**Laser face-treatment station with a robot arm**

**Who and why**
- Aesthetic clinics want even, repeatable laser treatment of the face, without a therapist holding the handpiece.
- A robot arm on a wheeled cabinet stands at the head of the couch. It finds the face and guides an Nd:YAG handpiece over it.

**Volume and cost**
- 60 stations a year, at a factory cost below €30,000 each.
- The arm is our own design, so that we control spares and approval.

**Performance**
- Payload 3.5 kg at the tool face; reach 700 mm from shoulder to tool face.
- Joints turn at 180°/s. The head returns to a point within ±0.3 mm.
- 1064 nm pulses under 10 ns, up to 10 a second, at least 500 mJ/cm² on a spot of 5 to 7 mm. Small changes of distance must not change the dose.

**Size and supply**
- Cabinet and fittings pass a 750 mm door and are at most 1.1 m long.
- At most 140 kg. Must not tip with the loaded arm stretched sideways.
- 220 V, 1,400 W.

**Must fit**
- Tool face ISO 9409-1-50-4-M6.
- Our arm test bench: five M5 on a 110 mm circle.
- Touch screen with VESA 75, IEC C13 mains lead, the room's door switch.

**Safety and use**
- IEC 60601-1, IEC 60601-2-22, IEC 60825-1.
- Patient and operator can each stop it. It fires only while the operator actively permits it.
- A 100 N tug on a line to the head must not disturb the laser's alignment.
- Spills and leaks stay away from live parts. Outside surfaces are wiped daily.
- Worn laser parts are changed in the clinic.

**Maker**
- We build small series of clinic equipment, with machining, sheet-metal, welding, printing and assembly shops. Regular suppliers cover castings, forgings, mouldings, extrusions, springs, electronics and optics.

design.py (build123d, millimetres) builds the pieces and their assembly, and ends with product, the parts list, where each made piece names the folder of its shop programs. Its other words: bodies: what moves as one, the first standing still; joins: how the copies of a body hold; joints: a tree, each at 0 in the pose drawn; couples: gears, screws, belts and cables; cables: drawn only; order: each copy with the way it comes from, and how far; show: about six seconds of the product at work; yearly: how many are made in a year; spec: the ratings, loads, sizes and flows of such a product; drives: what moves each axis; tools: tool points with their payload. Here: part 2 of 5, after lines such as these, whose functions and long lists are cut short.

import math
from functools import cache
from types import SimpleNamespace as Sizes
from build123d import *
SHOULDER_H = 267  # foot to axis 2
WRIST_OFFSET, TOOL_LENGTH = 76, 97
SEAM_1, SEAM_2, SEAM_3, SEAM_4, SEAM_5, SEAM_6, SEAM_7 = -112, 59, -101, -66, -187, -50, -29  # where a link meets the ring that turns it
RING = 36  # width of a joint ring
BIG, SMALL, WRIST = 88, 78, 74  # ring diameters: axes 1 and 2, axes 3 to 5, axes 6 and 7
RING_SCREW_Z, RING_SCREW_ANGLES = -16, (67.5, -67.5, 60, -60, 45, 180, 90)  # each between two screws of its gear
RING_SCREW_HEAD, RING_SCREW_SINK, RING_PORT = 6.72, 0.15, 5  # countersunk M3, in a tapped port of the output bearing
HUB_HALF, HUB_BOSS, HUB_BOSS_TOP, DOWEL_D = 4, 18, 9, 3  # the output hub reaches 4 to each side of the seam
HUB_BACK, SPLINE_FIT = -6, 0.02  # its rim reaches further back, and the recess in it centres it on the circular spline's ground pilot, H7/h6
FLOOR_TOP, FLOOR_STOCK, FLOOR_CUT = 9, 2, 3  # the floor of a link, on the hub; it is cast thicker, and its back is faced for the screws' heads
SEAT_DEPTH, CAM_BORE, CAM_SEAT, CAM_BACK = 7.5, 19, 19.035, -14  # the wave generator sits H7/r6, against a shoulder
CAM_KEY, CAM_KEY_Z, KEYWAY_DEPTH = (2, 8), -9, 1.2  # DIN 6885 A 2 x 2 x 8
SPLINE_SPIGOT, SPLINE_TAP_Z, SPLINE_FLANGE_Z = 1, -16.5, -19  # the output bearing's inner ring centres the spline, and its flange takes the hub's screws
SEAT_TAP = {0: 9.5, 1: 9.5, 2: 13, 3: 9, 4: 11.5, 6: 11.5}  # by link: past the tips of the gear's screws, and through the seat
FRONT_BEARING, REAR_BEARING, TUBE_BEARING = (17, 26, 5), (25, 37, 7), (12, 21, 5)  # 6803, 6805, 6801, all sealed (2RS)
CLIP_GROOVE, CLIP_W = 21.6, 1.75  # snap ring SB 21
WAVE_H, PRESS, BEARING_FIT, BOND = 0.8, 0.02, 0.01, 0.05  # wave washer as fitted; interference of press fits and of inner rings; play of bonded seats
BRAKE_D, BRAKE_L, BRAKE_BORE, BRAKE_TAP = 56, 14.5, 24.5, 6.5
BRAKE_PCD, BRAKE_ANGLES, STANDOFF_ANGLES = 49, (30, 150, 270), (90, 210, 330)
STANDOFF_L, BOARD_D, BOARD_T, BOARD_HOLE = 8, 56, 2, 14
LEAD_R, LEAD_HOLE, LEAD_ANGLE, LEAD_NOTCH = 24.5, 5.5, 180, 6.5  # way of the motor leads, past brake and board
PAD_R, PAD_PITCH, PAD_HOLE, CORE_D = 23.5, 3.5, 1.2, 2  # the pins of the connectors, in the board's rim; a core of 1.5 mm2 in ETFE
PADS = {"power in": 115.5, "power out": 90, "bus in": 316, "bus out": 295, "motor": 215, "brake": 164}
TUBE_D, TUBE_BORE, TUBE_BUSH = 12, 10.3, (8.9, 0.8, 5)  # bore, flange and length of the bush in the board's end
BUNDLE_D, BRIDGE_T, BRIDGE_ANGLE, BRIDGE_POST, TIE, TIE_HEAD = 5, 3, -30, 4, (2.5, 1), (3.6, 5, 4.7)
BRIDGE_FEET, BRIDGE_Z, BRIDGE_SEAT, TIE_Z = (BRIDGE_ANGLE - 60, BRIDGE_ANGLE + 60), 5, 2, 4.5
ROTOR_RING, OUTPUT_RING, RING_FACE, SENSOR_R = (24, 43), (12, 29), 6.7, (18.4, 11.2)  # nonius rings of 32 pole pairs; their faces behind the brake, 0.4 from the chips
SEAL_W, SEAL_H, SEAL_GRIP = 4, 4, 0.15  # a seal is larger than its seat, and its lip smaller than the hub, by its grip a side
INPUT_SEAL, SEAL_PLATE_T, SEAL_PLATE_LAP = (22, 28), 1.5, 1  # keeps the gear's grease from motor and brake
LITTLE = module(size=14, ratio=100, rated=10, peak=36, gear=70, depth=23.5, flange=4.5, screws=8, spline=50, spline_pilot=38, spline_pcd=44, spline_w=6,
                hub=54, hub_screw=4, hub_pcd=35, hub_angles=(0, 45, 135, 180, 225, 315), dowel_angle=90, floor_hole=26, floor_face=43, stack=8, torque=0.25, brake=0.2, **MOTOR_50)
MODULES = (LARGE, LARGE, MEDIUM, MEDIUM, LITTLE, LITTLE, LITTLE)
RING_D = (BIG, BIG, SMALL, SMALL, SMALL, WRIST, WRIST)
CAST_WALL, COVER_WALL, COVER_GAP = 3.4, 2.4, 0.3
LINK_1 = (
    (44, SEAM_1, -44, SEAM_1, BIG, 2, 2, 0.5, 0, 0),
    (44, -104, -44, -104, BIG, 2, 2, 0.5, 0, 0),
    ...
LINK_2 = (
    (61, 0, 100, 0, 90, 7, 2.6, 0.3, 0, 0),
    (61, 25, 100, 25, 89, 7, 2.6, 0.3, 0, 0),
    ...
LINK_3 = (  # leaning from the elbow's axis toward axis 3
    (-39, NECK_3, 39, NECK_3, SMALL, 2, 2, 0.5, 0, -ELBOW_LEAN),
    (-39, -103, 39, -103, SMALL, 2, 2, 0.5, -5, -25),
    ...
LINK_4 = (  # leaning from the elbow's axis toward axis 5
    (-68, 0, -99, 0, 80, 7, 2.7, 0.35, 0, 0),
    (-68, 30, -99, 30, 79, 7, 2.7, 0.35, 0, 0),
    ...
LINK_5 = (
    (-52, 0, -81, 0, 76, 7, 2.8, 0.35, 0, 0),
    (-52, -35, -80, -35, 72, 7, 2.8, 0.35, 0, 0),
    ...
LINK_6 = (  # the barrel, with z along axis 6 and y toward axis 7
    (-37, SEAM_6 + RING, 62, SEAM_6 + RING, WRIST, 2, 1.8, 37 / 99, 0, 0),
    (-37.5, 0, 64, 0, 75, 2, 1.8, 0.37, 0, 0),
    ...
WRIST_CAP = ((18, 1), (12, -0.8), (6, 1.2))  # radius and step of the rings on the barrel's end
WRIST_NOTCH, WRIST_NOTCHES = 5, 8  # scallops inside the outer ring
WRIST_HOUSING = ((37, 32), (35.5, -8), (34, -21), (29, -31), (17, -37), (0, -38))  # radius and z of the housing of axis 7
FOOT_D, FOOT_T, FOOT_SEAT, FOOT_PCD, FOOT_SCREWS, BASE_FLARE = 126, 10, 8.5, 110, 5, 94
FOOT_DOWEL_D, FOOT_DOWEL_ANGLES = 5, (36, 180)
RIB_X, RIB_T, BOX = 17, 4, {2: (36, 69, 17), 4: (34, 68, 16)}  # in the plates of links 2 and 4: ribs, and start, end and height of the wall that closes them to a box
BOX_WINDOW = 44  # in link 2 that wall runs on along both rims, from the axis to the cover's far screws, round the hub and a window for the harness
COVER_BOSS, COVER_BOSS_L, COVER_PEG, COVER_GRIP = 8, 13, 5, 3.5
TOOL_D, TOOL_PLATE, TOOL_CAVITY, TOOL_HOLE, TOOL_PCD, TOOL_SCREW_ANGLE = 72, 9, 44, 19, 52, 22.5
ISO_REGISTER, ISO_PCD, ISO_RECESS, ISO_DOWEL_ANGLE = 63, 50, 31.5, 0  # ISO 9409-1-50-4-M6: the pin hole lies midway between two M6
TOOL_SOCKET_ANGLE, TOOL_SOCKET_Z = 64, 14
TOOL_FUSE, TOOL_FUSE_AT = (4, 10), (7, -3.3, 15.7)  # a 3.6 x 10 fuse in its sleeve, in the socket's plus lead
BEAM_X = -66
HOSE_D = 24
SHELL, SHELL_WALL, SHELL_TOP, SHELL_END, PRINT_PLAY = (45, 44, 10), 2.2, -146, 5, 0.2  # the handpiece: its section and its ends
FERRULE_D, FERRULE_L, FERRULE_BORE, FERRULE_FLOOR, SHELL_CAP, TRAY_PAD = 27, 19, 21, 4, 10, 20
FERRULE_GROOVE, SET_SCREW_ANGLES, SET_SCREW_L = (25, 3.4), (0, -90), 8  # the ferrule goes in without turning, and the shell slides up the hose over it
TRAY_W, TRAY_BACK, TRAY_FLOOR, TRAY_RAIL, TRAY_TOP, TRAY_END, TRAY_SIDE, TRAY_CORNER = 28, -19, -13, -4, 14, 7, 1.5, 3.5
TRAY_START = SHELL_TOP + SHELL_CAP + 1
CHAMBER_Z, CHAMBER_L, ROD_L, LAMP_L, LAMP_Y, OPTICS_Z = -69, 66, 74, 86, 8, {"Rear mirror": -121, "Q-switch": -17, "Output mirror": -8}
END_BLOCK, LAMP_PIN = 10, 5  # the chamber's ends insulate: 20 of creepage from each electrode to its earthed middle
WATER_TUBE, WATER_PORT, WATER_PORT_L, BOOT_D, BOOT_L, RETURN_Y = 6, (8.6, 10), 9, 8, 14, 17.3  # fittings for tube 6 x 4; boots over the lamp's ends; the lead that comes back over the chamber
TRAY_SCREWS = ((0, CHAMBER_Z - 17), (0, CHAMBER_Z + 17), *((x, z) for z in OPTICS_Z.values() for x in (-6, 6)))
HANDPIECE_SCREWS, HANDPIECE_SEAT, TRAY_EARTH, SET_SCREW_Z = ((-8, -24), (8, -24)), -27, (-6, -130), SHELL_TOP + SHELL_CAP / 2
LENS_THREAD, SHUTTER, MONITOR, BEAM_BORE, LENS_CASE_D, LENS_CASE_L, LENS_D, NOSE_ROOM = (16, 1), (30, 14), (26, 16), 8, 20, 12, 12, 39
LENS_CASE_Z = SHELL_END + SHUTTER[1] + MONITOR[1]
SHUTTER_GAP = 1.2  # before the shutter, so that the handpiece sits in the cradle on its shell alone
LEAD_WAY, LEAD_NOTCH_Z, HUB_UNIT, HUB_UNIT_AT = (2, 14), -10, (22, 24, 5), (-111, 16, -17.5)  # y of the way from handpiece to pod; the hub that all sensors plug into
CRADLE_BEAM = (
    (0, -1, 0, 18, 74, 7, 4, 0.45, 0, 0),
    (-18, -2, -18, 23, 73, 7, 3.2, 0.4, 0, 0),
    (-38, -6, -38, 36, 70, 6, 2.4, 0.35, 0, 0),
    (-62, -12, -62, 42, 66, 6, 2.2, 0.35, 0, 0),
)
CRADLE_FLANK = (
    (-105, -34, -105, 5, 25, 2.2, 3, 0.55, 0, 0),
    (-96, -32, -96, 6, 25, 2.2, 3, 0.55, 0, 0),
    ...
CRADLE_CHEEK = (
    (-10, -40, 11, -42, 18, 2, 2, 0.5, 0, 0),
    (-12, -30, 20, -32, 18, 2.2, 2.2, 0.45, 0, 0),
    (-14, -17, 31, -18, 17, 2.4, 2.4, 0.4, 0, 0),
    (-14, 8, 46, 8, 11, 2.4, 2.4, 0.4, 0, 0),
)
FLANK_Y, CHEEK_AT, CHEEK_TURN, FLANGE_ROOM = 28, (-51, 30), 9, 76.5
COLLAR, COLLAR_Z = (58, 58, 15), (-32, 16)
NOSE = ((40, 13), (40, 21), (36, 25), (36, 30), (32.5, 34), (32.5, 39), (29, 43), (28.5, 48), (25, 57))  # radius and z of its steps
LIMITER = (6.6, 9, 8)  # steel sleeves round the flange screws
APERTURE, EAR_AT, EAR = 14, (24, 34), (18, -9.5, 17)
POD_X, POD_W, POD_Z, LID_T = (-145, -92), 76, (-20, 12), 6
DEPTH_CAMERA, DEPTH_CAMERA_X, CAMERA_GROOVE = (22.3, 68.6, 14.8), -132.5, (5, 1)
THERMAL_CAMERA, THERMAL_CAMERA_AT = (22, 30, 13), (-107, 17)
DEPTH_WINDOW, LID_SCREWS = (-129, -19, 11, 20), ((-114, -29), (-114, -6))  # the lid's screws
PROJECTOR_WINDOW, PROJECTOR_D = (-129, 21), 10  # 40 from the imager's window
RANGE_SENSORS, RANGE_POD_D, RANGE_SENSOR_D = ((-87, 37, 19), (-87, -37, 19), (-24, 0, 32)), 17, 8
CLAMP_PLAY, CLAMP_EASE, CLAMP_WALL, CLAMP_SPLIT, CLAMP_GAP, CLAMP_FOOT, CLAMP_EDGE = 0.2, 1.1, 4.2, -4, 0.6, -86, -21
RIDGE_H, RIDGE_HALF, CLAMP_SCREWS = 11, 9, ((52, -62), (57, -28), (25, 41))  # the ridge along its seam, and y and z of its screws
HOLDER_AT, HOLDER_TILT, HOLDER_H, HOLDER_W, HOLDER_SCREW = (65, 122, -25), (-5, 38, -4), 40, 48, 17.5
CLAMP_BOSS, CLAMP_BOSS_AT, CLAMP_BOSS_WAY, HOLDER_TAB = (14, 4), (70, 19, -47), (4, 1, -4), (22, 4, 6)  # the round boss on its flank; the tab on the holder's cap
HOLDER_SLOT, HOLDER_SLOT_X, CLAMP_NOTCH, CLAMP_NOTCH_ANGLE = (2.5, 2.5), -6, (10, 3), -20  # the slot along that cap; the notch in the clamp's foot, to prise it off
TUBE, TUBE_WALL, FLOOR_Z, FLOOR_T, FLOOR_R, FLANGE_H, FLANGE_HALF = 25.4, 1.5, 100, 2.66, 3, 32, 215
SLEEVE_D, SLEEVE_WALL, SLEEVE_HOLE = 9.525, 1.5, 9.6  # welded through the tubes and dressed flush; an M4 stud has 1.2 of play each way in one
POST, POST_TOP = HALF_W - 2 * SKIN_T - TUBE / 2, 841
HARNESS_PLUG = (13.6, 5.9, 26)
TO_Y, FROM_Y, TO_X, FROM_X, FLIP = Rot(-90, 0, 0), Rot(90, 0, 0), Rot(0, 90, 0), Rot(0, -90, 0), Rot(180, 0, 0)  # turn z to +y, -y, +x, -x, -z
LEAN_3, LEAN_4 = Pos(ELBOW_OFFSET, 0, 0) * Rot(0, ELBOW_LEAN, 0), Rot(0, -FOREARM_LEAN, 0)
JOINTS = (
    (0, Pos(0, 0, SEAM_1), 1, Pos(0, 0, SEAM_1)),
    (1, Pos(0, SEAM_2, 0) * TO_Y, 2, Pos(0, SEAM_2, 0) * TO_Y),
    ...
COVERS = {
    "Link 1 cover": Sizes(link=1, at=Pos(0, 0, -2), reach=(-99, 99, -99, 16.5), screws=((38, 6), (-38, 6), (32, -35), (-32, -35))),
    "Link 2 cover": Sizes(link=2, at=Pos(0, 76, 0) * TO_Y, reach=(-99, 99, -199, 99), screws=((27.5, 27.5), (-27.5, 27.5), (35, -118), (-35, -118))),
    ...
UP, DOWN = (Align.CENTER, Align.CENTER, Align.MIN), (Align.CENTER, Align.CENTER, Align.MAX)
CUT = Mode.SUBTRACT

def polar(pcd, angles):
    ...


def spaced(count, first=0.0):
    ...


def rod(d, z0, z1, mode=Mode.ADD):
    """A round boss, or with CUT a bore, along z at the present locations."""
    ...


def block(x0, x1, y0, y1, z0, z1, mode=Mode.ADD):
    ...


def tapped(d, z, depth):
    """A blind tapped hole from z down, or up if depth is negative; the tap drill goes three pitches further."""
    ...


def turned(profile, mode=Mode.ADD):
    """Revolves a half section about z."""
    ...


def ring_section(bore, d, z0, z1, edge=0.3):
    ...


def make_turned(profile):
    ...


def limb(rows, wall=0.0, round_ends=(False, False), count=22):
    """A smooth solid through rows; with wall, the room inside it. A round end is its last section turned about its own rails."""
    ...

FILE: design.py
def make_set_screw(d, length):
    with BuildPart() as screw:
        turned([(0, -length), (d / 2, -length, 0.5), (d / 2, 0, 0.3), (0, 0)])
        with BuildSketch():
            RegularPolygon(d / 4, 6, major_radius=False)
        extrude(amount=-2, mode=CUT)
    return screw.part


def make_nut(d, flats, high):
    with BuildPart() as nut:
        with BuildSketch():
            RegularPolygon(flats / 2, 6, major_radius=False)
            Circle(d / 2, mode=CUT)
        extrude(amount=high)
    return nut.part


def make_lock_nut(d, flats, high, collar):
    """With a nylon insert in its collar."""
    with BuildPart() as nut:
        add(make_nut(d, flats, high))
        turned([(d / 2, high), (0.47 * flats, high), (0.4 * flats, high + collar), (d / 2, high + collar)])
    return nut.part


def make_flange_nut():
    with BuildPart() as nut:
        add(make_nut(4, 7, 4.6))
        turned([(2, 0), (5, 0), (5, 0.8), (3.4, 1.4), (2, 1.4)])
    return nut.part


def make_pin(d, length):
    """A dowel, or a clinched stud."""
    return make_turned([(0, 0), (d / 2, 0), (d / 2, length, 0.4), (0, length)])


def make_insert(d, length):
    with BuildPart() as insert:
        rod(d + 1, -length, 0)
        rod(d, -length, 0, CUT)
    return insert.part


def make_clinch_nut():
    return make_turned([(2, -0.9), (2.7, -0.9), (2.7, 0), (3.95, 0), (3.95, 2), (2, 2)])


def make_bush(bore, d, long):
    with BuildPart() as bush:
        rod(d, 0, long)
        rod(bore, 0, long, CUT)
    return bush.part


def make_inner_ring(bearing):
    bore, d, wide = bearing
    return make_turned(ring_section(bore, bore + 0.32 * (d - bore), 0, wide))


def make_outer_ring(bearing):
    bore, d, wide = bearing
    return make_turned(ring_section(bore + 0.32 * (d - bore) + 0.5, d, 0, wide))


# ---------------------------------------------------------------- joint modules: bought parts
def race(m):
    """Radius, front, middle and back of the crossed roller bearing's parting. The rollers run behind the inner ring's flange."""
    front, back = m.z_spline - 1, m.z_brim + 2.5
    return m.pcd / 2 - 7, front, back + 4.5, back


def spline_screws(m):
    return polar(m.spline_pcd, spaced(m.screws, 180 / m.screws))


def bearing_parting(m, gap, front):
    """The line between the output bearing's rings, from the rollers to the front."""
    (r, _, middle, _), flange = race(m), m.spline_pcd / 2 + 3
    shoulder = [(r + gap, SPLINE_FLANGE_Z - gap), (flange + gap, SPLINE_FLANGE_Z - gap)] if flange > r else []
    return [(r + gap, middle - 2.5), (r + gap + 2.5, middle), (r + gap, middle + 2.5), *shoulder, (flange + gap, front)]


def make_flexspline(m):
    r, back = m.teeth / 2, m.z_brim + 2.5
    with BuildPart() as hat:
        turned([(r - 0.4, -HUB_HALF - 0.5), (r + 0.2, -HUB_HALF - 0.5), (r + 0.2, m.z_spline), (r, m.z_spline - 1), (r, back), (m.gear / 2, back),
                (m.gear / 2, m.z_brim), (m.pilot / 2 - 1, m.z_brim, 0.3), (m.pilot / 2 - 1, back - 0.5), (r - 0.4, back - 0.5)])
        with Locations(*polar(m.pcd, spaced(m.screws, 180 / m.screws))):
            rod(3.5, m.z_brim, back, CUT)
    return hat.part


def make_output_bearing_outer(m):
    r, front, _, back = race(m)
    with BuildPart() as ring:
        turned([(r + 0.1, back), (m.gear / 2, back), (m.gear / 2, front, 0.4), *bearing_parting(m, 0.1, front)[::-1]])
        with Locations(*polar(m.pcd, spaced(m.screws, 180 / m.screws))):
            rod(3.5, back, front, CUT)
        with Locations(Pos(0, 0, RING_SCREW_Z) * TO_X):
            rod(3, m.gear / 2 - RING_PORT, m.gear / 2, CUT)
            rod(3.4, m.gear / 2 - 0.4, m.gear / 2, CUT)
    return ring.part


def make_output_bearing_inner(m):
    """With the ring of crossed rollers as a ridge."""
    (r, _, _, back), bore, recess = race(m), m.teeth / 2 + 0.6, m.z_spline - SPLINE_SPIGOT - 0.2
    with BuildPart() as ring:
        turned([(bore, back + 0.5), (r, back + 0.5), *bearing_parting(m, 0, m.z_spline), (m.spline_pilot / 2, m.z_spline, 0.3), (m.spline_pilot / 2, recess), (bore, recess)])
        with Locations(*spline_screws(m)):
            tapped(3, m.z_spline, m.z_spline - SPLINE_TAP_Z)
    return ring.part


def make_circular_spline(m):
    bore, pilot, front, back = m.teeth / 2 + 0.3, (m.spline_pilot - SPLINE_FIT) / 2, -HUB_HALF - 0.3, m.z_spline - SPLINE_SPIGOT
    with BuildPart() as spline:
        turned([(bore, back), (pilot, back, 0.2), (pilot, m.z_spline), (m.spline / 2, m.z_spline), (m.spline / 2, HUB_BACK), (pilot, HUB_BACK), (pilot, front, 0.2), (bore, front)])
        with Locations(*spline_screws(m)):
            rod(3.4, m.z_spline, HUB_BACK, CUT)
    return spline.part


def make_wave_generator(m):
    """The keyed cam in its flexible bearing."""
    r, front, back, boss, (key, _) = m.teeth / 2 - 0.5, -HUB_HALF - 0.5, m.z_spline - 0.5, CAM_BORE / 2 + 3, CAM_KEY
    with BuildPart() as cam:
        turned([(CAM_BORE / 2, CAM_BACK, 0.3), (boss, CAM_BACK), (boss, back), (r - 3.4, back), (r - 3.4, back + 1), (r - 1, back + 1), (r - 1, back), (r, back), (r, front),
                (r - 1, front), (r - 1, front - 1), (r - 3.4, front - 1), (r - 3.4, front), (CAM_BORE / 2, front, 0.3)])
        block(0, CAM_BORE / 2 + key / 2, -key / 2, key / 2, CAM_BACK, front, CUT)
    return cam.part


def make_cam_key():
    """z = 0 lies on the keyway's floor."""
    wide, long = CAM_KEY
    with BuildPart() as key:
        with BuildSketch():
            SlotOverall(long, wide)
        extrude(amount=wide)
    return key.part


def make_stator(m):
    with BuildPart() as stack:
        turned(ring_section(m.stator_bore, m.stator, m.z_stack, m.z_stack + m.stack))
        with Locations((0, 0, m.z_stack)), PolarLocations(m.stator_bore / 2, 18):
            Box(2.4, 1.2, m.stack, align=UP, mode=CUT)
    return stack.part


def make_windings(m):
    """The coil ends on one face of the stator."""
    inner, outer = m.stator_bore / 2 + 1.3, m.stator / 2 - m.rim
    with BuildPart() as coils:
        turned([(inner, 0), (outer, 0), (outer, m.winding, 1.2), (inner, m.winding, 1.2)])
        with Locations((0, 0, m.winding)), PolarLocations((inner + outer) / 2, 18):
            Box(8, 0.8, m.winding * 1.5, mode=CUT)
    return coils.part


def make_rotor(m):
    r = m.stator_bore / 2 - 0.6
    with BuildPart() as rotor:
        turned(ring_section(m.rotor_bore, 2 * r, m.z_stack - 2, m.z_stack + m.stack + 2))
        with Locations((0, 0, m.z_stack - 2)), PolarLocations(r, 20):
            Box(4, 0.5, m.stack + 4, align=UP, mode=CUT)
    return rotor.part


def lead_notch(z0, z1):
    with Locations(Rot(0, 0, LEAD_ANGLE) * Pos(LEAD_R, 0, 0)):
        rod(LEAD_NOTCH, z0, z1, CUT)
        block(0, 6, -LEAD_NOTCH / 2, LEAD_NOTCH / 2, z0, z1, CUT)


def make_brake_body():
    """Flange, armature and coil body of a thin spring-applied brake; z = 0 is its mounting face."""
    with BuildPart() as brake:
        turned([(16.5, 0), (BRAKE_D / 2, 0), (BRAKE_D / 2, -BRAKE_L, 0.5), (16.5, -BRAKE_L), (16.5, -4.1), (20.5, -4.1), (20.5, -1.9), (16.5, -1.9)])
        with Locations(*polar(BRAKE_PCD, BRAKE_ANGLES)):
            rod(2.9, -BRAKE_L, 0, CUT)
        with Locations(*polar(BRAKE_PCD, STANDOFF_ANGLES)):
            rod(2.5, -BRAKE_L, -BRAKE_L + 7, CUT)
        lead_notch(-BRAKE_L, 0)
    return brake.part


def make_brake_disc():
    return make_turned([(BRAKE_BORE / 2, 0, 0.3), (14.3, 0), (14.3, -2), (20, -2), (20, -4), (14.3, -4), (14.3, -BRAKE_L - 2), (BRAKE_BORE / 2, -BRAKE_L - 2, 0.3)])


def make_rotor_encoder_ring():
    """On a steel carrier, which is stepped round the output's ring; z = 0 is its magnetic face."""
    (bore, d), recess, back = ROTOR_RING, OUTPUT_RING[1] / 2 + 0.5, RING_FACE - 2
    return make_turned([(recess, 0), (d / 2, 0), (d / 2, back, 1.2), (bore / 2, back, 0.3), (bore / 2, back - 2.5), (recess, back - 2.5)])


def make_output_encoder_ring():
    """The collar of its steel carrier stands on the tube's bearing; z = 0 is its magnetic face."""
    (bore, d), back = OUTPUT_RING, RING_FACE - 2
    return make_turned([(bore / 2, 0, 0.2), (d / 2, 0), (d / 2, 1.5), (bore / 2 + 1.2, 1.5), (bore / 2 + 1.2, back), (bore / 2, back, 0.2)])


def make_standoff(long):
    with BuildPart() as post:
        with BuildSketch():
            RegularPolygon(2.25, 6, major_radius=False)
        extrude(amount=long)
        rod(2.5, -5, 0)
        rod(2.5, 1.5, long, CUT)
    return post.part


def make_wave_washer():
    """Three waves, at its working height."""
    with BuildPart() as washer:
        for k in range(6):
            with BuildSketch(Plane.XZ.rotated((0, 0, 60 * k - 2))):
                with Locations((11.75, (WAVE_H - 0.45) * (k % 2))):
                    Rectangle(2.1, 0.45, align=(Align.CENTER, Align.MIN))
            revolve(axis=Axis.Z, revolution_arc=64)
    return washer.part


def make_circlip():
    """Of even section and without lugs, so that the encoder ring's collar passes it."""
    with BuildPart() as clip:
        rod(CLIP_GROOVE, 0, 1)
        rod(CLIP_GROOVE - 2 * CLIP_W, 0, 1, CUT)
        block(0, 12, -2.5, 2.5, 0, 1, CUT)
    return clip.part


def make_lip_seal(shaft, seat):
    """z = 0 is its closed face; it opens toward the grease."""
    r, web = shaft / 2, (seat - shaft) / 2
    return make_turned([(seat / 2 + SEAL_GRIP, 0), (seat / 2 + SEAL_GRIP, -SEAL_H, 0.4), (r + 0.7 * web, -SEAL_H), (r + 0.7 * web, -1.2), (r + 0.33 * web, -1.2),
                        (r + 0.25 * web, -3), (r - SEAL_GRIP, -2.6), (r + 0.5, 0)])


def make_output_seal(m):
    return make_lip_seal(m.hub, m.hub + 2 * SEAL_W)


def make_tube_bush(bore, grip):
    """z = 0 is the tube's end."""
    _, flange, long = TUBE_BUSH
    return make_turned([(bore / 2, flange, 0.5), (TUBE_D / 2, flange), (TUBE_D / 2, 0), (TUBE_BORE / 2 + grip, 0), (TUBE_BORE / 2 + grip, -long, 0.2), (bore / 2, -long, 0.2)])


def make_cable_tie():
    """Closed round the leads on z and the bridge's post beside them; its tail is cut off."""
    wide, t = TIE
    with BuildPart() as tie:
        with BuildSketch(), Locations((BRIDGE_POST / 2, 0)):
            SlotCenterToCenter(BRIDGE_POST, BUNDLE_D + 2 * t)
            SlotCenterToCenter(BRIDGE_POST, BUNDLE_D, mode=CUT)
        extrude(amount=wide / 2, both=True)
        with Locations((-(BUNDLE_D + t + TIE_HEAD[0]) / 2, 0)):
            Box(*TIE_HEAD)
    return tie.part


def make_harness_plug(socket):
    """One half of a keyed in-line pair; z = 0 is where they meet, and the leads leave along z."""
    wide, thick, long = HARNESS_PLUG
    with BuildPart() as half:
        slab(wide, thick, 1.5, 0, long / 2)
        if socket:
            slab(wide - 1.9, thick - 1.5, 1, 0, 6, CUT)
        else:
            slab(wide - 2, thick - 1.6, 1, -5.8, 0)
    return half.part


# ---------------------------------------------------------------- joint modules: made parts
def joint_ring_section(m, d):
    seal = m.hub / 2 + SEAL_W
    return [(d / 2, -RING, 0.3), (d / 2, -0.5, 0.3), (seal, -0.5, 0.4), (seal, -0.5 - SEAL_H), (seal - 2, -0.5 - SEAL_H), (seal - 2, -6),
            (m.gear / 2 + 0.05, -6), (m.gear / 2 + 0.05, -RING, 0.5)]


def make_joint_ring(m, d):
    with BuildPart() as ring:
        turned(joint_ring_section(m, d))
        with Locations(Pos(0, 0, RING_SCREW_Z) * TO_X):
            rod(3.4, m.gear / 2 - 1, d / 2, CUT)
            with Locations((0, 0, d / 2)):
                Cone(0, RING_SCREW_HEAD / 2 + RING_SCREW_SINK, RING_SCREW_HEAD / 2 + RING_SCREW_SINK, align=DOWN, mode=CUT)
    return ring.part


def output_hub_section(m):
    """Recess, seal track and bearing seat are turned in one chucking."""
    r, seat, floor = (m.hub - 0.04) / 2, FRONT_BEARING[1] / 2, -HUB_HALF + FRONT_BEARING[2] + WAVE_H
    return [(r, HUB_BACK, 0.5), (r, HUB_HALF, 0.5), (HUB_BOSS / 2, HUB_HALF), (HUB_BOSS / 2, HUB_BOSS_TOP, 0.8), (TUBE_D / 2 + BOND / 2, HUB_BOSS_TOP, 0.5),
            (TUBE_D / 2 + BOND / 2, floor, 0.4), (seat, floor), (seat, -HUB_HALF, 0.4), (m.spline_pilot / 2, -HUB_HALF), (m.spline_pilot / 2, HUB_BACK, 0.3)]


def hub_screws(m):
    return polar(m.hub_pcd, m.hub_angles)


def hub_dowel(m):
    return polar(m.hub_pcd, [m.dowel_angle])


def make_output_hub(m):
    with BuildPart() as hub:
        turned(output_hub_section(m))
        with Locations(*spline_screws(m)):
            rod(3.4, HUB_BACK, HUB_HALF, CUT)
            rod(6, HUB_HALF - 3.4, HUB_HALF, CUT)
        with Locations(*hub_screws(m)):
            rod(m.hub_screw, HUB_BACK, HUB_HALF, CUT)
        with Locations(*hub_dowel(m)):
            rod(DOWEL_D - PRESS, -HUB_HALF, HUB_HALF, CUT)
    return hub.part


def motor_housing_section(m):
    r, seat, lip, plate = (m.pilot - 0.04) / 2, REAR_BEARING[1] / 2, m.z_bearing + 1.5, m.stator / 2 + SEAL_PLATE_LAP
    return [(m.barrel / 2, m.z_rear, 0.8), (m.barrel / 2, m.z_seat - SEAT_DEPTH), (r, m.z_seat - SEAT_DEPTH + 1), (r, m.z_seat),
            (m.gear / 2, m.z_seat, 0.3), (m.gear / 2, m.z_brim, 0.3), (r - 1, m.z_brim), (r - 1, m.z_brim + 1.5, 0.4),
            (plate, m.z_brim + 1.5, 0.3), (plate, m.z_brim - 0.5), ((m.stator + BOND) / 2, m.z_brim - 0.5, 0.3), ((m.stator + BOND) / 2, m.z_stack), (m.stator / 2 - m.rim + 0.6, m.z_stack), (m.stator / 2 - m.rim + 0.6, lip),
            (seat - 2, lip), (seat - 2, m.z_bearing), (seat, m.z_bearing), (seat, m.z_rear, 0.4)]


def make_motor_housing(m):
    with BuildPart() as housing:
        turned(motor_housing_section(m))
        with Locations(*polar(m.pcd, spaced(m.screws, 180 / m.screws))):
            rod(3.4, m.z_seat, m.z_brim, CUT)
        with Locations(*polar(BRAKE_PCD, BRAKE_ANGLES)):
            tapped(2.5, m.z_rear, -BRAKE_TAP)
        with Locations(*polar(2 * LEAD_R, [LEAD_ANGLE])):
            rod(LEAD_HOLE, m.z_rear, m.z_stack - 1.5, CUT)
    return housing.part


def seal_plate_section(m):
    """Closes the motor's room; its boss stands inside the flexspline."""
    r, seat, top = m.stator / 2 + SEAL_PLATE_LAP - BOND / 2, INPUT_SEAL[1] / 2, SEAL_H + 1
    return [(seat - 1.5, 0, 0.2), (r, 0, 0.2), (r, SEAL_PLATE_T, 0.2), (seat + 2, SEAL_PLATE_T), (seat + 2, top, 0.3), (seat, top, 0.4), (seat, 1), (seat - 1.5, 1)]


def make_seal_plate(m):
    return make_turned(seal_plate_section(m))


def rotor_shaft_section(m):
    front, cam, groove = -HUB_HALF + FRONT_BEARING[2], CAM_BACK, m.z_brake - 2
    rotor, small = (m.rotor_bore - BOND) / 2, TUBE_BEARING[1] / 2
    return [((FRONT_BEARING[0] + BEARING_FIT) / 2, front, 0.4), ((FRONT_BEARING[0] + BEARING_FIT) / 2, -HUB_HALF), (CAM_SEAT / 2, -HUB_HALF, 0.3), (CAM_SEAT / 2, cam),
            (INPUT_SEAL[0] / 2, cam, 0.6), (INPUT_SEAL[0] / 2, m.z_stack + m.stack + 2), (rotor, m.z_stack + m.stack + 2, 0.5), (rotor, m.z_stack - 2), (rotor + 1, m.z_stack - 2),
            (rotor + 1, m.z_stack - 4), (14, m.z_stack - 4), (14, m.z_bearing), ((REAR_BEARING[0] + BEARING_FIT) / 2, m.z_bearing), ((REAR_BEARING[0] + BEARING_FIT) / 2, m.z_rear),
            ((BRAKE_BORE - BOND) / 2, m.z_rear - 0.3), ((BRAKE_BORE - BOND) / 2, groove), ((ROTOR_RING[0] - BOND) / 2, groove), ((ROTOR_RING[0] - BOND) / 2, m.z_shaft, 0.3),
            (small, m.z_shaft, 0.3), (small, groove - 1.1), (CLIP_GROOVE / 2, groove - 1.1), (CLIP_GROOVE / 2, groove), (small, groove), (small, groove + TUBE_BEARING[2]),
            (9, groove + TUBE_BEARING[2]), (9, cam - 4), (6.5, cam - 4 + 0.9), (6.5, front, 0.3)]


KEYWAY = Pos(CAM_SEAT / 2 - KEYWAY_DEPTH, 0, CAM_KEY_Z) * TO_X


def make_rotor_shaft(m):
    section = rotor_shaft_section(m)
    with BuildPart() as shaft:
        turned([p for k, p in enumerate(section) if p[:2] != section[k - 1][:2]])
        with Locations(KEYWAY):
            add(make_cam_key(), mode=CUT)
    return shaft.part


def make_cable_tube(m):
    with BuildPart() as tube:
        rod(TUBE_D, m.z_tube, HUB_BOSS_TOP)
        rod(TUBE_BORE, m.z_tube, HUB_BOSS_TOP, CUT)
    return tube.part


def pad(name, across=0, inward=0):
    """A place in the board's rim, or before it."""
    return tuple((Rot(0, 0, PADS[name]) * Pos(PAD_R - inward, across, 0)).position)[:2]


def make_drive_board():
    """The bare board; its parts face away from the motor, the two encoder chips toward it."""
    with BuildPart() as board:
        rod(BOARD_D, 0, BOARD_T)
        rod(BOARD_HOLE, 0, BOARD_T, CUT)
        with Locations(*polar(BRAKE_PCD, [-a for a in STANDOFF_ANGLES])):
            rod(2.7, 0, BOARD_T, CUT)
        with Locations(*[pad(name, s * PAD_PITCH / 2) for name in ("power in", "power out") for s in (-1, 1)], *[pad("motor", k * PAD_PITCH) for k in (-1, 0, 1)]):
            rod(PAD_HOLE, 0, BOARD_T, CUT)
        lead_notch(0, BOARD_T)
    return board.part


def make_lead_bridge():
    """Stands on two of the board's posts, and holds the leads on the joint's axis; z = 0 is its underside."""
    feet, post, high = polar(BRAKE_PCD, BRIDGE_FEET), polar(2 * BRIDGE_POST, [BRIDGE_ANGLE]), TIE_Z + TIE[0] / 2 + PRINT_PLAY
    with BuildPart() as bridge:
        with BuildSketch():
            Polygon(*feet, *post, align=None)
            offset(amount=3.25)
        extrude(amount=BRIDGE_T)
        with Locations(*post):
            rod(BUNDLE_D, 0, high)
            rod(BUNDLE_D + 1, high, high + 1)
        rod(BUNDLE_D, 0, high + 1, CUT)
        with Locations(*feet):
            rod(2.9, 0, BRIDGE_T, CUT)
            rod(7, BRIDGE_SEAT, BRIDGE_T, CUT)
    return bridge.part


def tool_body_section():
    top = -SEAM_7 - TOOL_PLATE
    return [(TOOL_D / 2, 0, 0.3), (TOOL_D / 2, top - 2), (ISO_REGISTER / 2 + 2, top), (TOOL_CAVITY / 2, top, 0.5), (TOOL_CAVITY / 2, FLOOR_TOP), (TOOL_HOLE / 2, FLOOR_TOP, 0.5),
            (TOOL_HOLE / 2, HUB_HALF, 0.5), (LITTLE.hub / 2, HUB_HALF), (LITTLE.hub / 2, 0, 0.5)]


def make_tool_body():
    with BuildPart() as body:
        turned(tool_body_section())
        with Locations(*hub_screws(LITTLE)):
            rod(4.5, HUB_HALF, FLOOR_TOP, CUT)
        with Locations(*hub_dowel(LITTLE)):
            rod(DOWEL_D + 0.03, HUB_HALF, FLOOR_TOP, CUT)
        with Locations(*polar(TOOL_PCD, spaced(4, TOOL_SCREW_ANGLE))):
            tapped(4, -SEAM_7 - TOOL_PLATE, 9)
        with Locations(Rot(0, 0, TOOL_SOCKET_ANGLE) * Pos(0, 0, TOOL_SOCKET_Z) * TO_X):
            rod(8, TOOL_CAVITY / 2 - 1, TOOL_D / 2, CUT)
    return body.part


def tool_flange_section():
    pilot = (TOOL_CAVITY - 0.04) / 2
    return [(0, -TOOL_PLATE - 1.5), (pilot, -TOOL_PLATE - 1.5, 0.4), (pilot, -TOOL_PLATE), (ISO_REGISTER / 2, -TOOL_PLATE, 0.3), (ISO_REGISTER / 2, 0, 0.5),
            (ISO_RECESS / 2, 0, 0.5), (ISO_RECESS / 2, -6), (0, -6)]


def make_tool_flange():
    """ISO 9409-1-50-4-M6."""
    with BuildPart() as flange:
        turned(tool_flange_section())
        with Locations(*polar(TOOL_PCD, spaced(4, TOOL_SCREW_ANGLE))):
            rod(4.5, -TOOL_PLATE - 1.5, 0, CUT)
            rod(7.5, -4.5, 0, CUT)
        with Locations(*polar(ISO_PCD, spaced(4, 45))):
            rod(6, -TOOL_PLATE - 1.5, 0, CUT)
        with Locations(*polar(ISO_PCD, [ISO_DOWEL_ANGLE])):
            rod(6, -TOOL_PLATE - 1.5, 0, CUT)
    return flange.part


def make_tool_socket():
    with BuildPart() as socket:
        rod(8, -9, 0)
        rod(10, 0, 2.5)
        with Locations(*polar(3.4, spaced(4, 45))):
            rod(1, -3, 2.5, CUT)
    return socket.part


def make_tool_fuse():
    with BuildPart() as fuse:
        rod(TOOL_FUSE[0], 0, TOOL_FUSE[1])
        fillet(fuse.edges().filter_by(GeomType.CIRCLE), 0.5)
    return fuse.part


# ---------------------------------------------------------------- links
def seats(link):
    """The modules that a link holds: place, module, ring diameter."""
    return [(at, m, d) for (holder, at, _, _), m, d in zip(JOINTS, MODULES, RING_D) if holder == link]


def floors(link):
    """The hubs that a link is screwed to: place, module, ring diameter."""
    return [(at, m, d) for (_, _, carried, at), m, d in zip(JOINTS, MODULES, RING_D) if carried == link]


def covers(link):
    return [c for c in COVERS.values() if c.link == link]


def wrist_housing(wall):
    (r, z), *rest = WRIST_HOUSING
    with BuildPart() as housing:
        with BuildSketch(Plane.XZ):
            with BuildLine():
                curve = Spline((r - wall, z), *[(max(u - wall * min(u / 30, 1), 0), v + wall * max(1 - (u / 34) ** 3, 0)) for u, v in rest], tangents=((-0.03, -1), (-1, 0)))
                Polyline(curve @ 1, (0, z), curve @ 0)
            make_face()
        revolve(axis=Axis.Z)
    return housing.part.moved(Pos(-WRIST_OFFSET, 0, 0) * Rot(0, 0, 90 + 2 * wall))


def base_section(wall):
    foot, top = -SHOULDER_H, SEAM_1 - RING
    sides = ((BASE_FLARE / 2 + 1.2, foot), (BASE_FLARE / 2, foot + 56), (BIG / 2 + 1.1, foot + 70), (BIG / 2, top))  # with draft
    return [(0, foot), *((r - wall, z) for r, z in sides), (0, top)]


@cache
def skin(link, wall=0.0):
    """The outer body of a link, or with wall the room inside it."""
    if link == 0:
        return make_turned(base_section(wall))
    if link == 6:
        rows = [*LINK_6[:-1], (LINK_6[-1][0], LINK_6[-1][1] - wall, LINK_6[-1][2], LINK_6[-1][3] - wall, *LINK_6[-1][4:])]
        return limb(rows, wall, count=14).moved(Rot(0, 90, 0) * TO_Y) + wrist_housing(wall)
    rows, ends, place = {1: (LINK_1, (False, False), Pos()), 2: (LINK_2, (True, True), Pos()), 3: (LINK_3, (False, False), LEAN_3),
                         4: (LINK_4, (True, True), LEAN_4), 5: (LINK_5, (True, False), Pos())}[link]
    return limb(rows, wall, ends).moved(place)


def on_plate(link, at):
    """Whether a hub meets the flat side of a plate, and not the end of a neck."""
    return link in (2, 4) or (link == 5 and at.position.Y < 0)


@cache
def link_outside(link):
    """The skin with the collars and spigots at its joints."""
    with BuildPart() as outside:
        add(skin(link))
        for at, m, d in seats(link):
            with Locations(at):
                rod(m.gear, -RING - 1, m.z_seat)
                if link in (2, 4):
                    rod(d - 1, -RING - 11, -RING)
        for at, m, d in floors(link):
            if on_plate(link, at):
                with Locations(at):
                    rod(d - 1, 0, FLOOR_TOP)
        if link == 0:
            rod(FOOT_D, -SHOULDER_H, -SHOULDER_H + FOOT_T)
    return outside.part


@cache
def link_room(link):
    """The hollow of a casting, round its seats, floors, ribs and bosses."""
    with BuildPart() as room:
        add(skin(link, CAST_WALL))
        for at, m, d in seats(link):
            with Locations(at):
                rod(d - 3, m.z_seat - SEAT_DEPTH, m.z_seat, CUT)
        for at, m, d in floors(link):
            with Locations(at):
                rod(m.hub + 7 if on_plate(link, at) else d + 9, -1, FLOOR_TOP + FLOOR_STOCK, CUT)
        if link in BOX:
            start, end, high = BOX[link]
            with Locations(floors(link)[0][0] if link == 2 else LEAN_4 * floors(link)[0][0] * Rot(0, 0, 180)):
                block(-BIG, BIG, -end, -start, high - CAST_WALL, high + 3, CUT)
                with Locations((RIB_X, 0, 0), (-RIB_X, 0, 0)):
                    block(-RIB_T / 2, RIB_T / 2, -80, -25, 0, high - 2.5, CUT)
            if link == 2:
                reach = -covers(link)[0].screws[-1][1]
                with BuildSketch(Plane(floors(link)[0][0]).offset(high - CAST_WALL)):
                    Rectangle(2 * BIG, reach, align=(Align.CENTER, Align.MAX))
                    Circle(start, mode=CUT)
                    with Locations((0, -reach)):
                        Ellipse(BOX_WINDOW / 2, reach - end, mode=CUT)
                extrude(amount=CAST_WALL + 3, mode=CUT)
        for cover in covers(link):
            with Locations(cover.at), Locations(*cover.screws):
                rod(COVER_BOSS, -COVER_BOSS_L, 3, CUT)
    return room.part


def cover_space(cover, gap=0.0):
    x0, x1, y0, y1 = cover.reach
    return Solid.make_box(x1 - x0 - 2 * gap, y1 - y0 - 2 * gap, 120, Plane((x0 + gap, y0 + gap, 0))).moved(cover.at)


def make_link(link):
    """A hollow casting, machined at its joints and under its cover."""
    with BuildPart() as body:
        add(link_outside(link))
        add(link_room(link), mode=CUT)
        for cover in covers(link):
            add(cover_space(cover), mode=CUT)
            with Locations(cover.at), Locations(*cover.screws):
                add(make_turned([(0, 0), (COVER_PEG / 2, 0), (COVER_PEG / 2, -1.5), (0, -3)]), mode=CUT)
                tapped(2.5, 0, 7.5)
        for at, m, d in seats(link):
            with Locations(at):
                rod(m.pilot, m.z_seat - SEAT_DEPTH - 3, m.z_seat, CUT)
                with Locations((0, 0, m.z_seat - 0.5)):
                    Cone(m.pilot / 2, m.pilot / 2 + 0.5, 0.5, align=UP, mode=CUT)
                with Locations(*polar(m.pcd, spaced(m.screws, 180 / m.screws))):
                    tapped(3, m.z_seat, SEAT_TAP[link])
        for at, m, d in floors(link):
            with Locations(at):
                rod(m.hub, 0, HUB_HALF, CUT)
                Cone(m.hub / 2 + 0.5, m.hub / 2, 0.5, align=UP, mode=CUT)
                rod(m.floor_hole, 0, FLOOR_TOP + 1, CUT)
                rod(m.floor_face, FLOOR_TOP, FLOOR_TOP + FLOOR_CUT, CUT)
                with Locations(*hub_screws(m)):
                    rod(m.hub_screw + 0.5, 0, FLOOR_TOP + 1, CUT)
                with Locations(*hub_dowel(m)):
                    rod(DOWEL_D + 0.03, 0, FLOOR_TOP + 1, CUT)
        if link == 0:  # the arm's foot: five M5 on a 110 circle
            with Locations(*polar(FOOT_PCD, spaced(FOOT_SCREWS))):
                rod(5.5, -SHOULDER_H, -SHOULDER_H + FOOT_T, CUT)
                rod(10, -SHOULDER_H + FOOT_SEAT, -SHOULDER_H + FOOT_T, CUT)
            with Locations(*polar(FOOT_PCD, FOOT_DOWEL_ANGLES)):
                rod(FOOT_DOWEL_D + 0.03, -SHOULDER_H, -SHOULDER_H + FOOT_T, CUT)
    return body.part


def make_link_cover(name):
    cover = COVERS[name]
    with BuildPart() as hollow:
        add(skin(cover.link, COVER_WALL))
        with Locations(cover.at), Locations(*cover.screws):
            rod(COVER_BOSS, -1, 60, CUT)
    with BuildPart() as shell:
        add(skin(cover.link) & cover_space(cover, COVER_GAP))
        add(hollow.part, mode=CUT)
        with Locations(cover.at), Locations(*cover.screws):
            rod(COVER_PEG - 0.4, -1.2, 0.5)
            rod(2.9, -1.2, COVER_GRIP, CUT)
            rod(5.2, COVER_GRIP, 60, CUT)
        if cover.link == 6:
            with Locations(Pos(0, LINK_6[-1][1], 0) * TO_Y):
                rod(2 * WRIST_CAP[0][0], -1, WRIST_CAP[0][1])
                rod(2 * WRIST_CAP[1][0], WRIST_CAP[1][1], 2, CUT)
                with PolarLocations(WRIST_CAP[1][0], WRIST_NOTCHES, 180 / WRIST_NOTCHES):
                    rod(WRIST_NOTCH, WRIST_CAP[1][1], 2, CUT)
                rod(2 * WRIST_CAP[2][0], -1, WRIST_CAP[2][1])
    return shell.part


# ---------------------------------------------------------------- laser head
HANDPIECE = Pos(BEAM_X, 0, 0)
SET_SCREWS = [Rot(0, 0, a) * Pos(FERRULE_GROOVE[0] / 2 + SET_SCREW_L, 0, SET_SCREW_Z) * TO_X for a in SET_SCREW_ANGLES]
LENGTHWISE = Rot(0, 0, -90)  # turns a row's y to x


def slab(x, y, r, z0, z1, mode=Mode.ADD, at=(0, 0)):
    """A block with round upright corners."""
    with BuildSketch(Plane.XY.offset(z0)) as plan, Locations(at):
        RectangleRounded(x, y, r)
    extrude(plan.sketch, amount=z1 - z0, mode=mode)

def make_handpiece_shell():
    x, y, r = SHELL
    with BuildPart() as shell:
        slab(x, y, r, SHELL_TOP, SHELL_END)
        fillet(shell.edges().group_by(Axis.Z)[0], 2)
        slab(x - 2 * SHELL_WALL, y - 2 * SHELL_WALL, r - SHELL_WALL, SHELL_TOP + SHELL_CAP, SHELL_END, CUT)
        with Locations((0, 0, HANDPIECE_SCREWS[0][1])):
            block(-TRAY_W / 2, TRAY_W / 2, SHELL_WALL / 2 - y / 2, TRAY_BACK, -TRAY_PAD / 2, TRAY_PAD / 2)
        rod(FERRULE_D + PRINT_PLAY, SHELL_TOP, SHELL_TOP + SHELL_CAP, CUT)
        with Locations(*SET_SCREWS):
            rod(4, -6, 0, CUT)
            rod(5, 0, 3, CUT)
            rod(3.4, -SET_SCREW_L, 0, CUT)
        for u, z in HANDPIECE_SCREWS:
            with Locations(Pos(u, 0, z) * TO_Y):
                rod(4.5, -y, 0, CUT)
        block(-x, 0, *LEAD_WAY, LEAD_NOTCH_Z, SHELL_END, CUT)
    return shell.part


def ferrule_section():
    r, middle, (groove, wide) = FERRULE_D / 2, SET_SCREW_Z - SHELL_TOP, FERRULE_GROOVE
    return [(r, -FERRULE_L, 0.3), (r, middle - wide / 2), (groove / 2, middle - wide / 2), (groove / 2, middle + wide / 2), (r, middle + wide / 2), (r, SHELL_CAP, 0.8),
            (FERRULE_BORE / 2, SHELL_CAP, 0.4), (FERRULE_BORE / 2, -FERRULE_FLOOR, 0.4), (HOSE_D / 2 + 0.1, -FERRULE_FLOOR), (HOSE_D / 2 + 0.1, -FERRULE_L, 0.4)]


def make_hose_ferrule():
    return make_turned(ferrule_section())


def make_resonator_tray():
    top, end = TRAY_START, SHELL_END
    with BuildPart() as tray:
        block(-TRAY_W / 2, TRAY_W / 2, TRAY_BACK, TRAY_TOP, top, end)
        block(-TRAY_W, TRAY_W, TRAY_RAIL, TRAY_TOP, top, end - TRAY_END, CUT)
        with BuildSketch(Plane.XZ.offset(-TRAY_FLOOR)), Locations((0, (top + end) / 2 - TRAY_END)):
            RectangleRounded(TRAY_W - 2 * TRAY_SIDE, end - top, TRAY_CORNER)
        extrude(amount=TRAY_FLOOR, mode=CUT)
        rod(LENS_THREAD[0], end - TRAY_END, end, CUT)
        with Locations(*[Pos(x, 0, z) * TO_Y for x, z in TRAY_SCREWS]):
            rod(3.4, TRAY_BACK, TRAY_FLOOR, CUT)
            rod(6, TRAY_BACK, TRAY_BACK + 3.2, CUT)
        with Locations(*[Pos(x, 0, z) * TO_Y for x, z in (*HANDPIECE_SCREWS, TRAY_EARTH)]):
            rod(4, TRAY_BACK, TRAY_FLOOR, CUT)
    return tray.part


def chamber_body(long):
    """A length of the pump chamber, from z = 0."""
    with BuildPart() as body:
        block(-12, 12, TRAY_FLOOR, 15, 0, long)
        chamfer(body.edges().filter_by(Axis.Z).group_by(Axis.Y)[-1], 2)
        with Locations((0, 0), (0, LAMP_Y)):
            rod(6, 0, long, CUT)
    return body.part


def make_pump_chamber():
    """The water-cooled reflector round rod and lamp."""
    with BuildPart() as chamber:
        with Locations((0, 0, END_BLOCK - CHAMBER_L / 2)):
            add(chamber_body(CHAMBER_L - 2 * END_BLOCK))
        with Locations(*[Pos(x, 0, z - CHAMBER_Z) * TO_Y for x, z in TRAY_SCREWS[:2]]):
            rod(3, TRAY_FLOOR, TRAY_FLOOR + 7, CUT)
    return chamber.part


def make_end_block(ported):
    """Holds the O-rings of rod and lamp; z = 0 lies on the reflector. The rear one has two plastic compression fittings."""
    ports = [(s * WATER_PORT[0], WATER_PORT[1]) for s in (-1, 1)]
    with BuildPart() as end:
        add(chamber_body(END_BLOCK))
        if ported:
            with Locations(*ports):
                rod(WATER_TUBE, END_BLOCK, END_BLOCK + 3)
            with BuildSketch(Plane.XY.offset(END_BLOCK + 3)), Locations(*ports):
                RegularPolygon(4, 6, major_radius=False, rotation=30)
            extrude(amount=WATER_PORT_L - 3)
    return end.part


def make_laser_rod():
    return make_turned([(0, -ROD_L / 2), (3, -ROD_L / 2, 0.2), (3, ROD_L / 2, 0.2), (0, ROD_L / 2)])


def make_flash_lamp():
    z, glass = LAMP_L / 2, LAMP_L / 2 - LAMP_PIN
    return make_turned([(0, -z), (1.5, -z), (1.5, -glass), (3, -glass, 1), (3, glass, 1), (1.5, glass), (1.5, z), (0, z)])


def make_lamp_boot(returning):
    """Covers an electrode and its lead's clip, down to the chamber's face at z = 0; the far one turns its lead back."""
    glass, pin = (LAMP_L - CHAMBER_L) / 2 - LAMP_PIN, (LAMP_L - CHAMBER_L) / 2
    with BuildPart() as boot:
        turned([(3, 0), (BOOT_D / 2, 0), (BOOT_D / 2, BOOT_L, 1), (0, BOOT_L), (0, pin), (1.45, pin), (1.45, glass), (2.95, glass), (2.95, 0.3)])
        if returning:
            block(-2.3, 2.3, 2.5, RETURN_Y - LAMP_Y, BOOT_L - 6, BOOT_L - 1)
            with Locations((0, RETURN_Y - LAMP_Y)):
                rod(4.6, 2, BOOT_L - 1)
    return boot.part


def make_beam_unit(d, long):
    """A unit in the beam's way, with a thread at each end."""
    r = LENS_THREAD[0] / 2
    return make_turned([(BEAM_BORE / 2, 1 - TRAY_END), (r, 1 - TRAY_END, 0.6), (r, 0), (d / 2, 0, 0.5), (d / 2, long, 0.5), (r, long), (r, long - TRAY_END - 0.5), (BEAM_BORE / 2, long - TRAY_END - 0.5)])


def make_sensor_hub():
    with BuildPart() as hub:
        slab(*HUB_UNIT[:2], 2, 0, HUB_UNIT[2])
    return hub.part


def make_mirror_mount():
    with BuildPart() as mount:
        block(-10, 10, TRAY_FLOOR, 6, -4, 4)
        chamfer(mount.edges().filter_by(Axis.Z).group_by(Axis.Y)[-1], 4)
        rod(8, -4, -1.5, CUT)
        rod(8, 1.5, 4, CUT)
        with Locations(*[Pos(x, 0, 0) * TO_Y for x, _ in TRAY_SCREWS[2:4]]):
            rod(3, TRAY_FLOOR, TRAY_FLOOR + 7, CUT)
    return mount.part


def lens_case_section():
    d, seat = LENS_THREAD[0], (LENS_D + 2 * BOND) / 2
    return [(d / 2, -TRAY_END, 0.7), (d / 2, -2), (d / 2 - 0.8, -2), (d / 2 - 0.8, 0), (LENS_CASE_D / 2, 0, 0.3), (LENS_CASE_D / 2, LENS_CASE_L, 0.5),
            (seat, LENS_CASE_L, 0.3), (seat, LENS_CASE_L - 5), (5, LENS_CASE_L - 5), (5, -TRAY_END, 0.3)]


def make_lens_case():
    return make_turned(lens_case_section())


def make_exit_window():
    return make_turned([(0, 0), (LENS_D / 2, 0, 0.2), (LENS_D / 2, 2, 0.2), (0, 2)])


def make_head_cradle():
    """Printed in one: foot, beam, collar, cheeks, nose and camera pod."""
    flank = limb(CRADLE_FLANK, round_ends=(True, False), count=14).moved(LENGTHWISE)
    cheek = limb(CRADLE_CHEEK, round_ends=(True, False), count=10).moved(LENGTHWISE)
    with BuildPart() as pod:
        slab(POD_X[1] - POD_X[0], POD_W, 8, *POD_Z, at=(sum(POD_X) / 2, 0))
        fillet(pod.edges().group_by(Axis.Z)[0], 7)
    with BuildPart() as collar:
        slab(*COLLAR, *COLLAR_Z, at=(BEAM_X, 0))
        fillet(collar.edges().group_by(Axis.Z)[0], 4)
    with BuildPart() as nose:
        with BuildSketch(Plane.XZ) as half:
            Polygon((0, NOSE[0][1]), *NOSE, (0, NOSE[-1][1]), align=None)
            fillet(half.vertices().filter_by(lambda v: v.X > 1), 3)
        revolve(axis=Axis.Z)
    with BuildPart() as cradle:
        add(limb(CRADLE_BEAM, round_ends=(True, False), count=10).moved(LENGTHWISE))
        add(collar.part)
        add(nose.part.moved(HANDPIECE))
        add(pod.part)
        for side in (-1, 1):
            add(flank.moved(Pos(0, side * FLANK_Y, 0)))
            add(cheek.moved(Pos(CHEEK_AT[0], side * CHEEK_AT[1], 0) * Rot(0, 0, side * CHEEK_TURN)))
        with Locations(EAR_AT):
            add(make_turned([(0, EAR[1]), (EAR[0] / 2, EAR[1], 3), (EAR[0] / 2, EAR[2], 3), (0, EAR[2])]))
        for spot in RANGE_SENSORS:
            with Locations(spot):
                add(make_turned([(0, -17), (RANGE_POD_D / 2, -17, 2), (RANGE_POD_D / 2, 0, 2.5), (0, 0)]))
                rod(RANGE_SENSOR_D + 2 * BOND, -6, 12, CUT)
                rod(4, -12, 0, CUT)
            with Locations(Plane(Vector(spot) - (0, 0, 10), z_dir=Vector(BEAM_X - spot[0], -spot[1], 0))):
                rod(4, -2, math.dist(spot[:2], (BEAM_X, 0)) - 8, CUT)
        rod(FLANGE_ROOM, -70, 0, CUT)
        rod(ISO_RECESS - PRINT_PLAY, 0, -4)  # pilot in the ISO 9409 flange
        with Locations(*polar(ISO_PCD, spaced(4, 45))):
            rod(LIMITER[1], 0, LIMITER[2], CUT)
            rod(11, LIMITER[2] - 0.3, 45, CUT)
        with Locations(*polar(ISO_PCD, [ISO_DOWEL_ANGLE])):
            rod(6.1, 0, 7.3, CUT)
        slab(SHELL[0] + 2 * PRINT_PLAY, SHELL[1] + 2 * PRINT_PLAY, SHELL[2], -70, SHELL_END, CUT, (BEAM_X, PRINT_PLAY))
        with Locations(HANDPIECE):
            rod(NOSE_ROOM, SHELL_END, LENS_CASE_Z + SHUTTER_GAP, CUT)
            rod(LENS_CASE_D + 4, LENS_CASE_Z, LENS_CASE_Z + LENS_CASE_L + 3, CUT)
            rod(APERTURE, 0, NOSE[-1][1], CUT)
            with Locations(*[Pos(x, 0, z) * TO_Y for x, z in HANDPIECE_SCREWS]):
                rod(4.5, HANDPIECE_SEAT, 0, CUT)
                rod(7.8, -60, HANDPIECE_SEAT, CUT)
        top = POD_Z[1]
        block(POD_X[0] - 1, DEPTH_CAMERA_X + DEPTH_CAMERA[0] / 2 + PRINT_PLAY, -POD_W, POD_W, top + 1 - DEPTH_CAMERA[2], top, CUT)
        with Locations((THERMAL_CAMERA_AT[0] - 5, THERMAL_CAMERA_AT[1], top)):
            Box(THERMAL_CAMERA[0] + 10 + 2 * PRINT_PLAY, THERMAL_CAMERA[1] + 2 * PRINT_PLAY, THERMAL_CAMERA[2], align=DOWN, mode=CUT)
        block(DEPTH_CAMERA_X - 6, BEAM_X, *LEAD_WAY, HUB_UNIT_AT[2], 0, CUT)
        block(POD_X[1] - 2, BEAM_X, *LEAD_WAY, 0, SHELL_END, CUT)
        slab(HUB_UNIT[0] + 4, HUB_UNIT[1] + 4, 2, HUB_UNIT_AT[2], 0, CUT, HUB_UNIT_AT[:2])
        with Locations(*LID_SCREWS):
            rod(4, top - 8, top, CUT)
        block(POD_X[0] - 1, POD_X[1] - 3 + PRINT_PLAY, -POD_W, POD_W, top, top + LID_T + 1, CUT)
    return cradle.part


def make_sensor_lid():
    x0, x1 = POD_X[0], POD_X[1] - 3
    with BuildPart() as lid:
        slab(x1 - x0, POD_W, 8, 0, LID_T, at=((x0 + x1) / 2, 0))
        fillet(lid.edges().group_by(Axis.Z)[-1], 2)
        with Locations((DEPTH_CAMERA_X, 0, 0)):
            Box(DEPTH_CAMERA[0] + 2 * PRINT_PLAY, DEPTH_CAMERA[1] + 2 * PRINT_PLAY, 1, align=UP, mode=CUT)
        slab(*DEPTH_WINDOW[2:], 3, 0, LID_T, CUT, DEPTH_WINDOW[:2])
        with Locations(PROJECTOR_WINDOW):
            rod(PROJECTOR_D, 0, LID_T, CUT)
        slab(15, 17, 3, 0, LID_T, CUT, THERMAL_CAMERA_AT)
        with Locations(*LID_SCREWS):
            rod(3.4, 0, LID_T, CUT)
            rod(6, 2.8, LID_T, CUT)
    return lid.part


def make_depth_camera():
    """z = 0 is its front."""
    x, y, z = DEPTH_CAMERA
    with BuildPart() as camera:
        slab(x, y, 4, -z, 0)
        block(-x, CAMERA_GROOVE[1] - x / 2, -CAMERA_GROOVE[0] / 2, CAMERA_GROOVE[0] / 2, -z, 0, CUT)
        slab(DEPTH_WINDOW[2] - 0.6, DEPTH_WINDOW[3] - 0.6, 3, 0, LID_T - 1.5, at=(DEPTH_WINDOW[0] - DEPTH_CAMERA_X, DEPTH_WINDOW[1]))
        with Locations((PROJECTOR_WINDOW[0] - DEPTH_CAMERA_X, PROJECTOR_WINDOW[1])):
            rod(PROJECTOR_D - 0.6, 0, LID_T - 1.5)
    return camera.part


def make_thermal_camera():
    with BuildPart() as camera:
        Box(*THERMAL_CAMERA, align=DOWN)
        slab(14.4, 16.4, 3, 0, LID_T - 0.5)
        rod(7, LID_T - 1.5, LID_T, CUT)
    return camera.part


def make_range_sensor():
    r = RANGE_SENSOR_D / 2
    return make_turned([(0, -6), (r, -6, 0.3), (r, -0.5, 0.3), (r - 1.5, -0.5), (r - 1.5, -1), (0, -1)])


# ---------------------------------------------------------------- elbow clamp
HOLDER = Pos(*HOLDER_AT) * Rot(*HOLDER_TILT)  # z runs along the hose, y away from the arm


def holder_block(y0, y1):
    with BuildPart() as holder:
        slab(HOLDER_W, HOSE_D + 10, 12, -HOLDER_H / 2, HOLDER_H / 2)
        fillet(holder.edges().filter_by(Plane.XY), 2)
        block(-HOLDER_W, HOLDER_W, y0, y1, -HOLDER_H, HOLDER_H, Mode.INTERSECT)
    return holder.part


def holder_arm():
    with BuildPart() as arm:
        for y, wide, high in ((-92, 56, 62), (-68, 32, 44), (-42, 23, 36), (-12, 28, 35)):
            with BuildSketch(Plane.XZ.offset(-y)):
                RectangleRounded(wide, high, wide * 0.35)
        loft()
        add(holder_block(-HOSE_D, -CLAMP_GAP / 2))
        rod(HOSE_D + 0.2, -HOLDER_H, HOLDER_H, CUT)
        with Locations(*[Pos(x, 0, 0) * FROM_Y for x in (-HOLDER_SCREW, HOLDER_SCREW)]):
            rod(4, 0, 9, CUT)
        with BuildSketch(Plane.YZ), Locations((-52, 0)):
            RegularPolygon(7, 3, rotation=90)
        extrude(amount=30, both=True, mode=CUT)
    return arm.part


def make_clamp_half(side):
    """A half of the saddle round the elbow; the half on side 1 carries the hose holder."""
    split = LEAN_3 * Pos(CLAMP_SPLIT, 0, 0)
    with BuildPart() as ridge:
        add(skin(3, -RIDGE_H))
        with Locations(split):
            block(-RIDGE_HALF, RIDGE_HALF, 8, 99, -76, 99, Mode.INTERSECT)
    with BuildPart() as half:
        add(skin(3, -CLAMP_WALL))
        add(ridge.part)
        with Locations(split):
            block(side * CLAMP_GAP / 2, side * 99, -99, 99, -150, 99, Mode.INTERSECT)
            block(-99, 99, -99, CLAMP_EDGE, -46, 99, CUT)
        block(-99, 150, -99, 99, -150, CLAMP_FOOT, CUT)
        if side > 0:
            add(holder_arm().moved(HOLDER))
            with Locations(Pos(0, 0, CLAMP_FOOT) * Rot(0, 0, CLAMP_NOTCH_ANGLE)):
                block(0, 99, -CLAMP_NOTCH[0] / 2, CLAMP_NOTCH[0] / 2, -1, CLAMP_NOTCH[1], CUT)
            with Locations(Plane(CLAMP_BOSS_AT, z_dir=CLAMP_BOSS_WAY)):
                add(make_turned([(0, -3), (CLAMP_BOSS[0] / 2, -3), (CLAMP_BOSS[0] / 2, CLAMP_BOSS[1], 2), (0, CLAMP_BOSS[1])]))
        add(skin(3, -CLAMP_PLAY), mode=CUT)
        if side < 0:  # eased along the seam, so that it slips over the neck
            add(skin(3, -CLAMP_EASE) & Solid.make_box(12, 99, 60, Plane((-12, 25, -100))).moved(split), mode=CUT)
        with Locations(*[split * Pos(0, y, z) * TO_X for y, z in CLAMP_SCREWS]):
            if side > 0:
                rod(4, 0, 7.5, CUT)
            else:
                rod(3.4, -RIDGE_HALF, 0, CUT)
                rod(6, -30, -5.5, CUT)
    return half.part


def make_holder_cap():
    with BuildPart() as cap:
        add(holder_block(CLAMP_GAP / 2, HOSE_D))
        slab(*HOLDER_TAB[:2], 1.5, 0, HOLDER_H / 2 + HOLDER_TAB[2], at=(0, HOSE_D / 2 + 5 - HOLDER_TAB[1] / 2 + 0.5))
        rod(HOSE_D + 0.2, -HOLDER_H, HOLDER_H, CUT)
        with Locations((HOLDER_SLOT_X, HOSE_D / 2 + 5.5)):
            Box(HOLDER_SLOT[0], 2 * HOLDER_SLOT[1], 2 * HOLDER_H, mode=CUT)
        with Locations(*[Pos(x, 0, 0) * TO_Y for x in (-HOLDER_SCREW, HOLDER_SCREW)]):
            rod(3.4, 0, 6, CUT)
            rod(6, 6, HOSE_D, CUT)
    return cap.part


# ---------------------------------------------------------------- cabinet: frame
def make_sleeve():
    with BuildPart() as sleeve:
        rod(SLEEVE_D, -TUBE / 2, TUBE / 2)
        rod(SLEEVE_D - 2 * SLEEVE_WALL, -TUBE / 2, TUBE / 2, CUT)
    return sleeve.part


def make_box_tube(length, holes=()):
    """A square tube along z about its middle, with holes for sleeves along y."""
    with BuildPart() as tube:
        with BuildSketch():
            RectangleRounded(TUBE, TUBE, 2 * TUBE_WALL)
            RectangleRounded(TUBE - 2 * TUBE_WALL, TUBE - 2 * TUBE_WALL, TUBE_WALL, mode=CUT)
        extrude(amount=length / 2, both=True)
        for z in holes:
            with Locations(Pos(0, 0, z) * TO_Y):
                rod(SLEEVE_HOLE, -TUBE, TUBE, CUT)
    return tube.part


POST_L = POST_TOP - FLOOR_Z - FLOOR_T
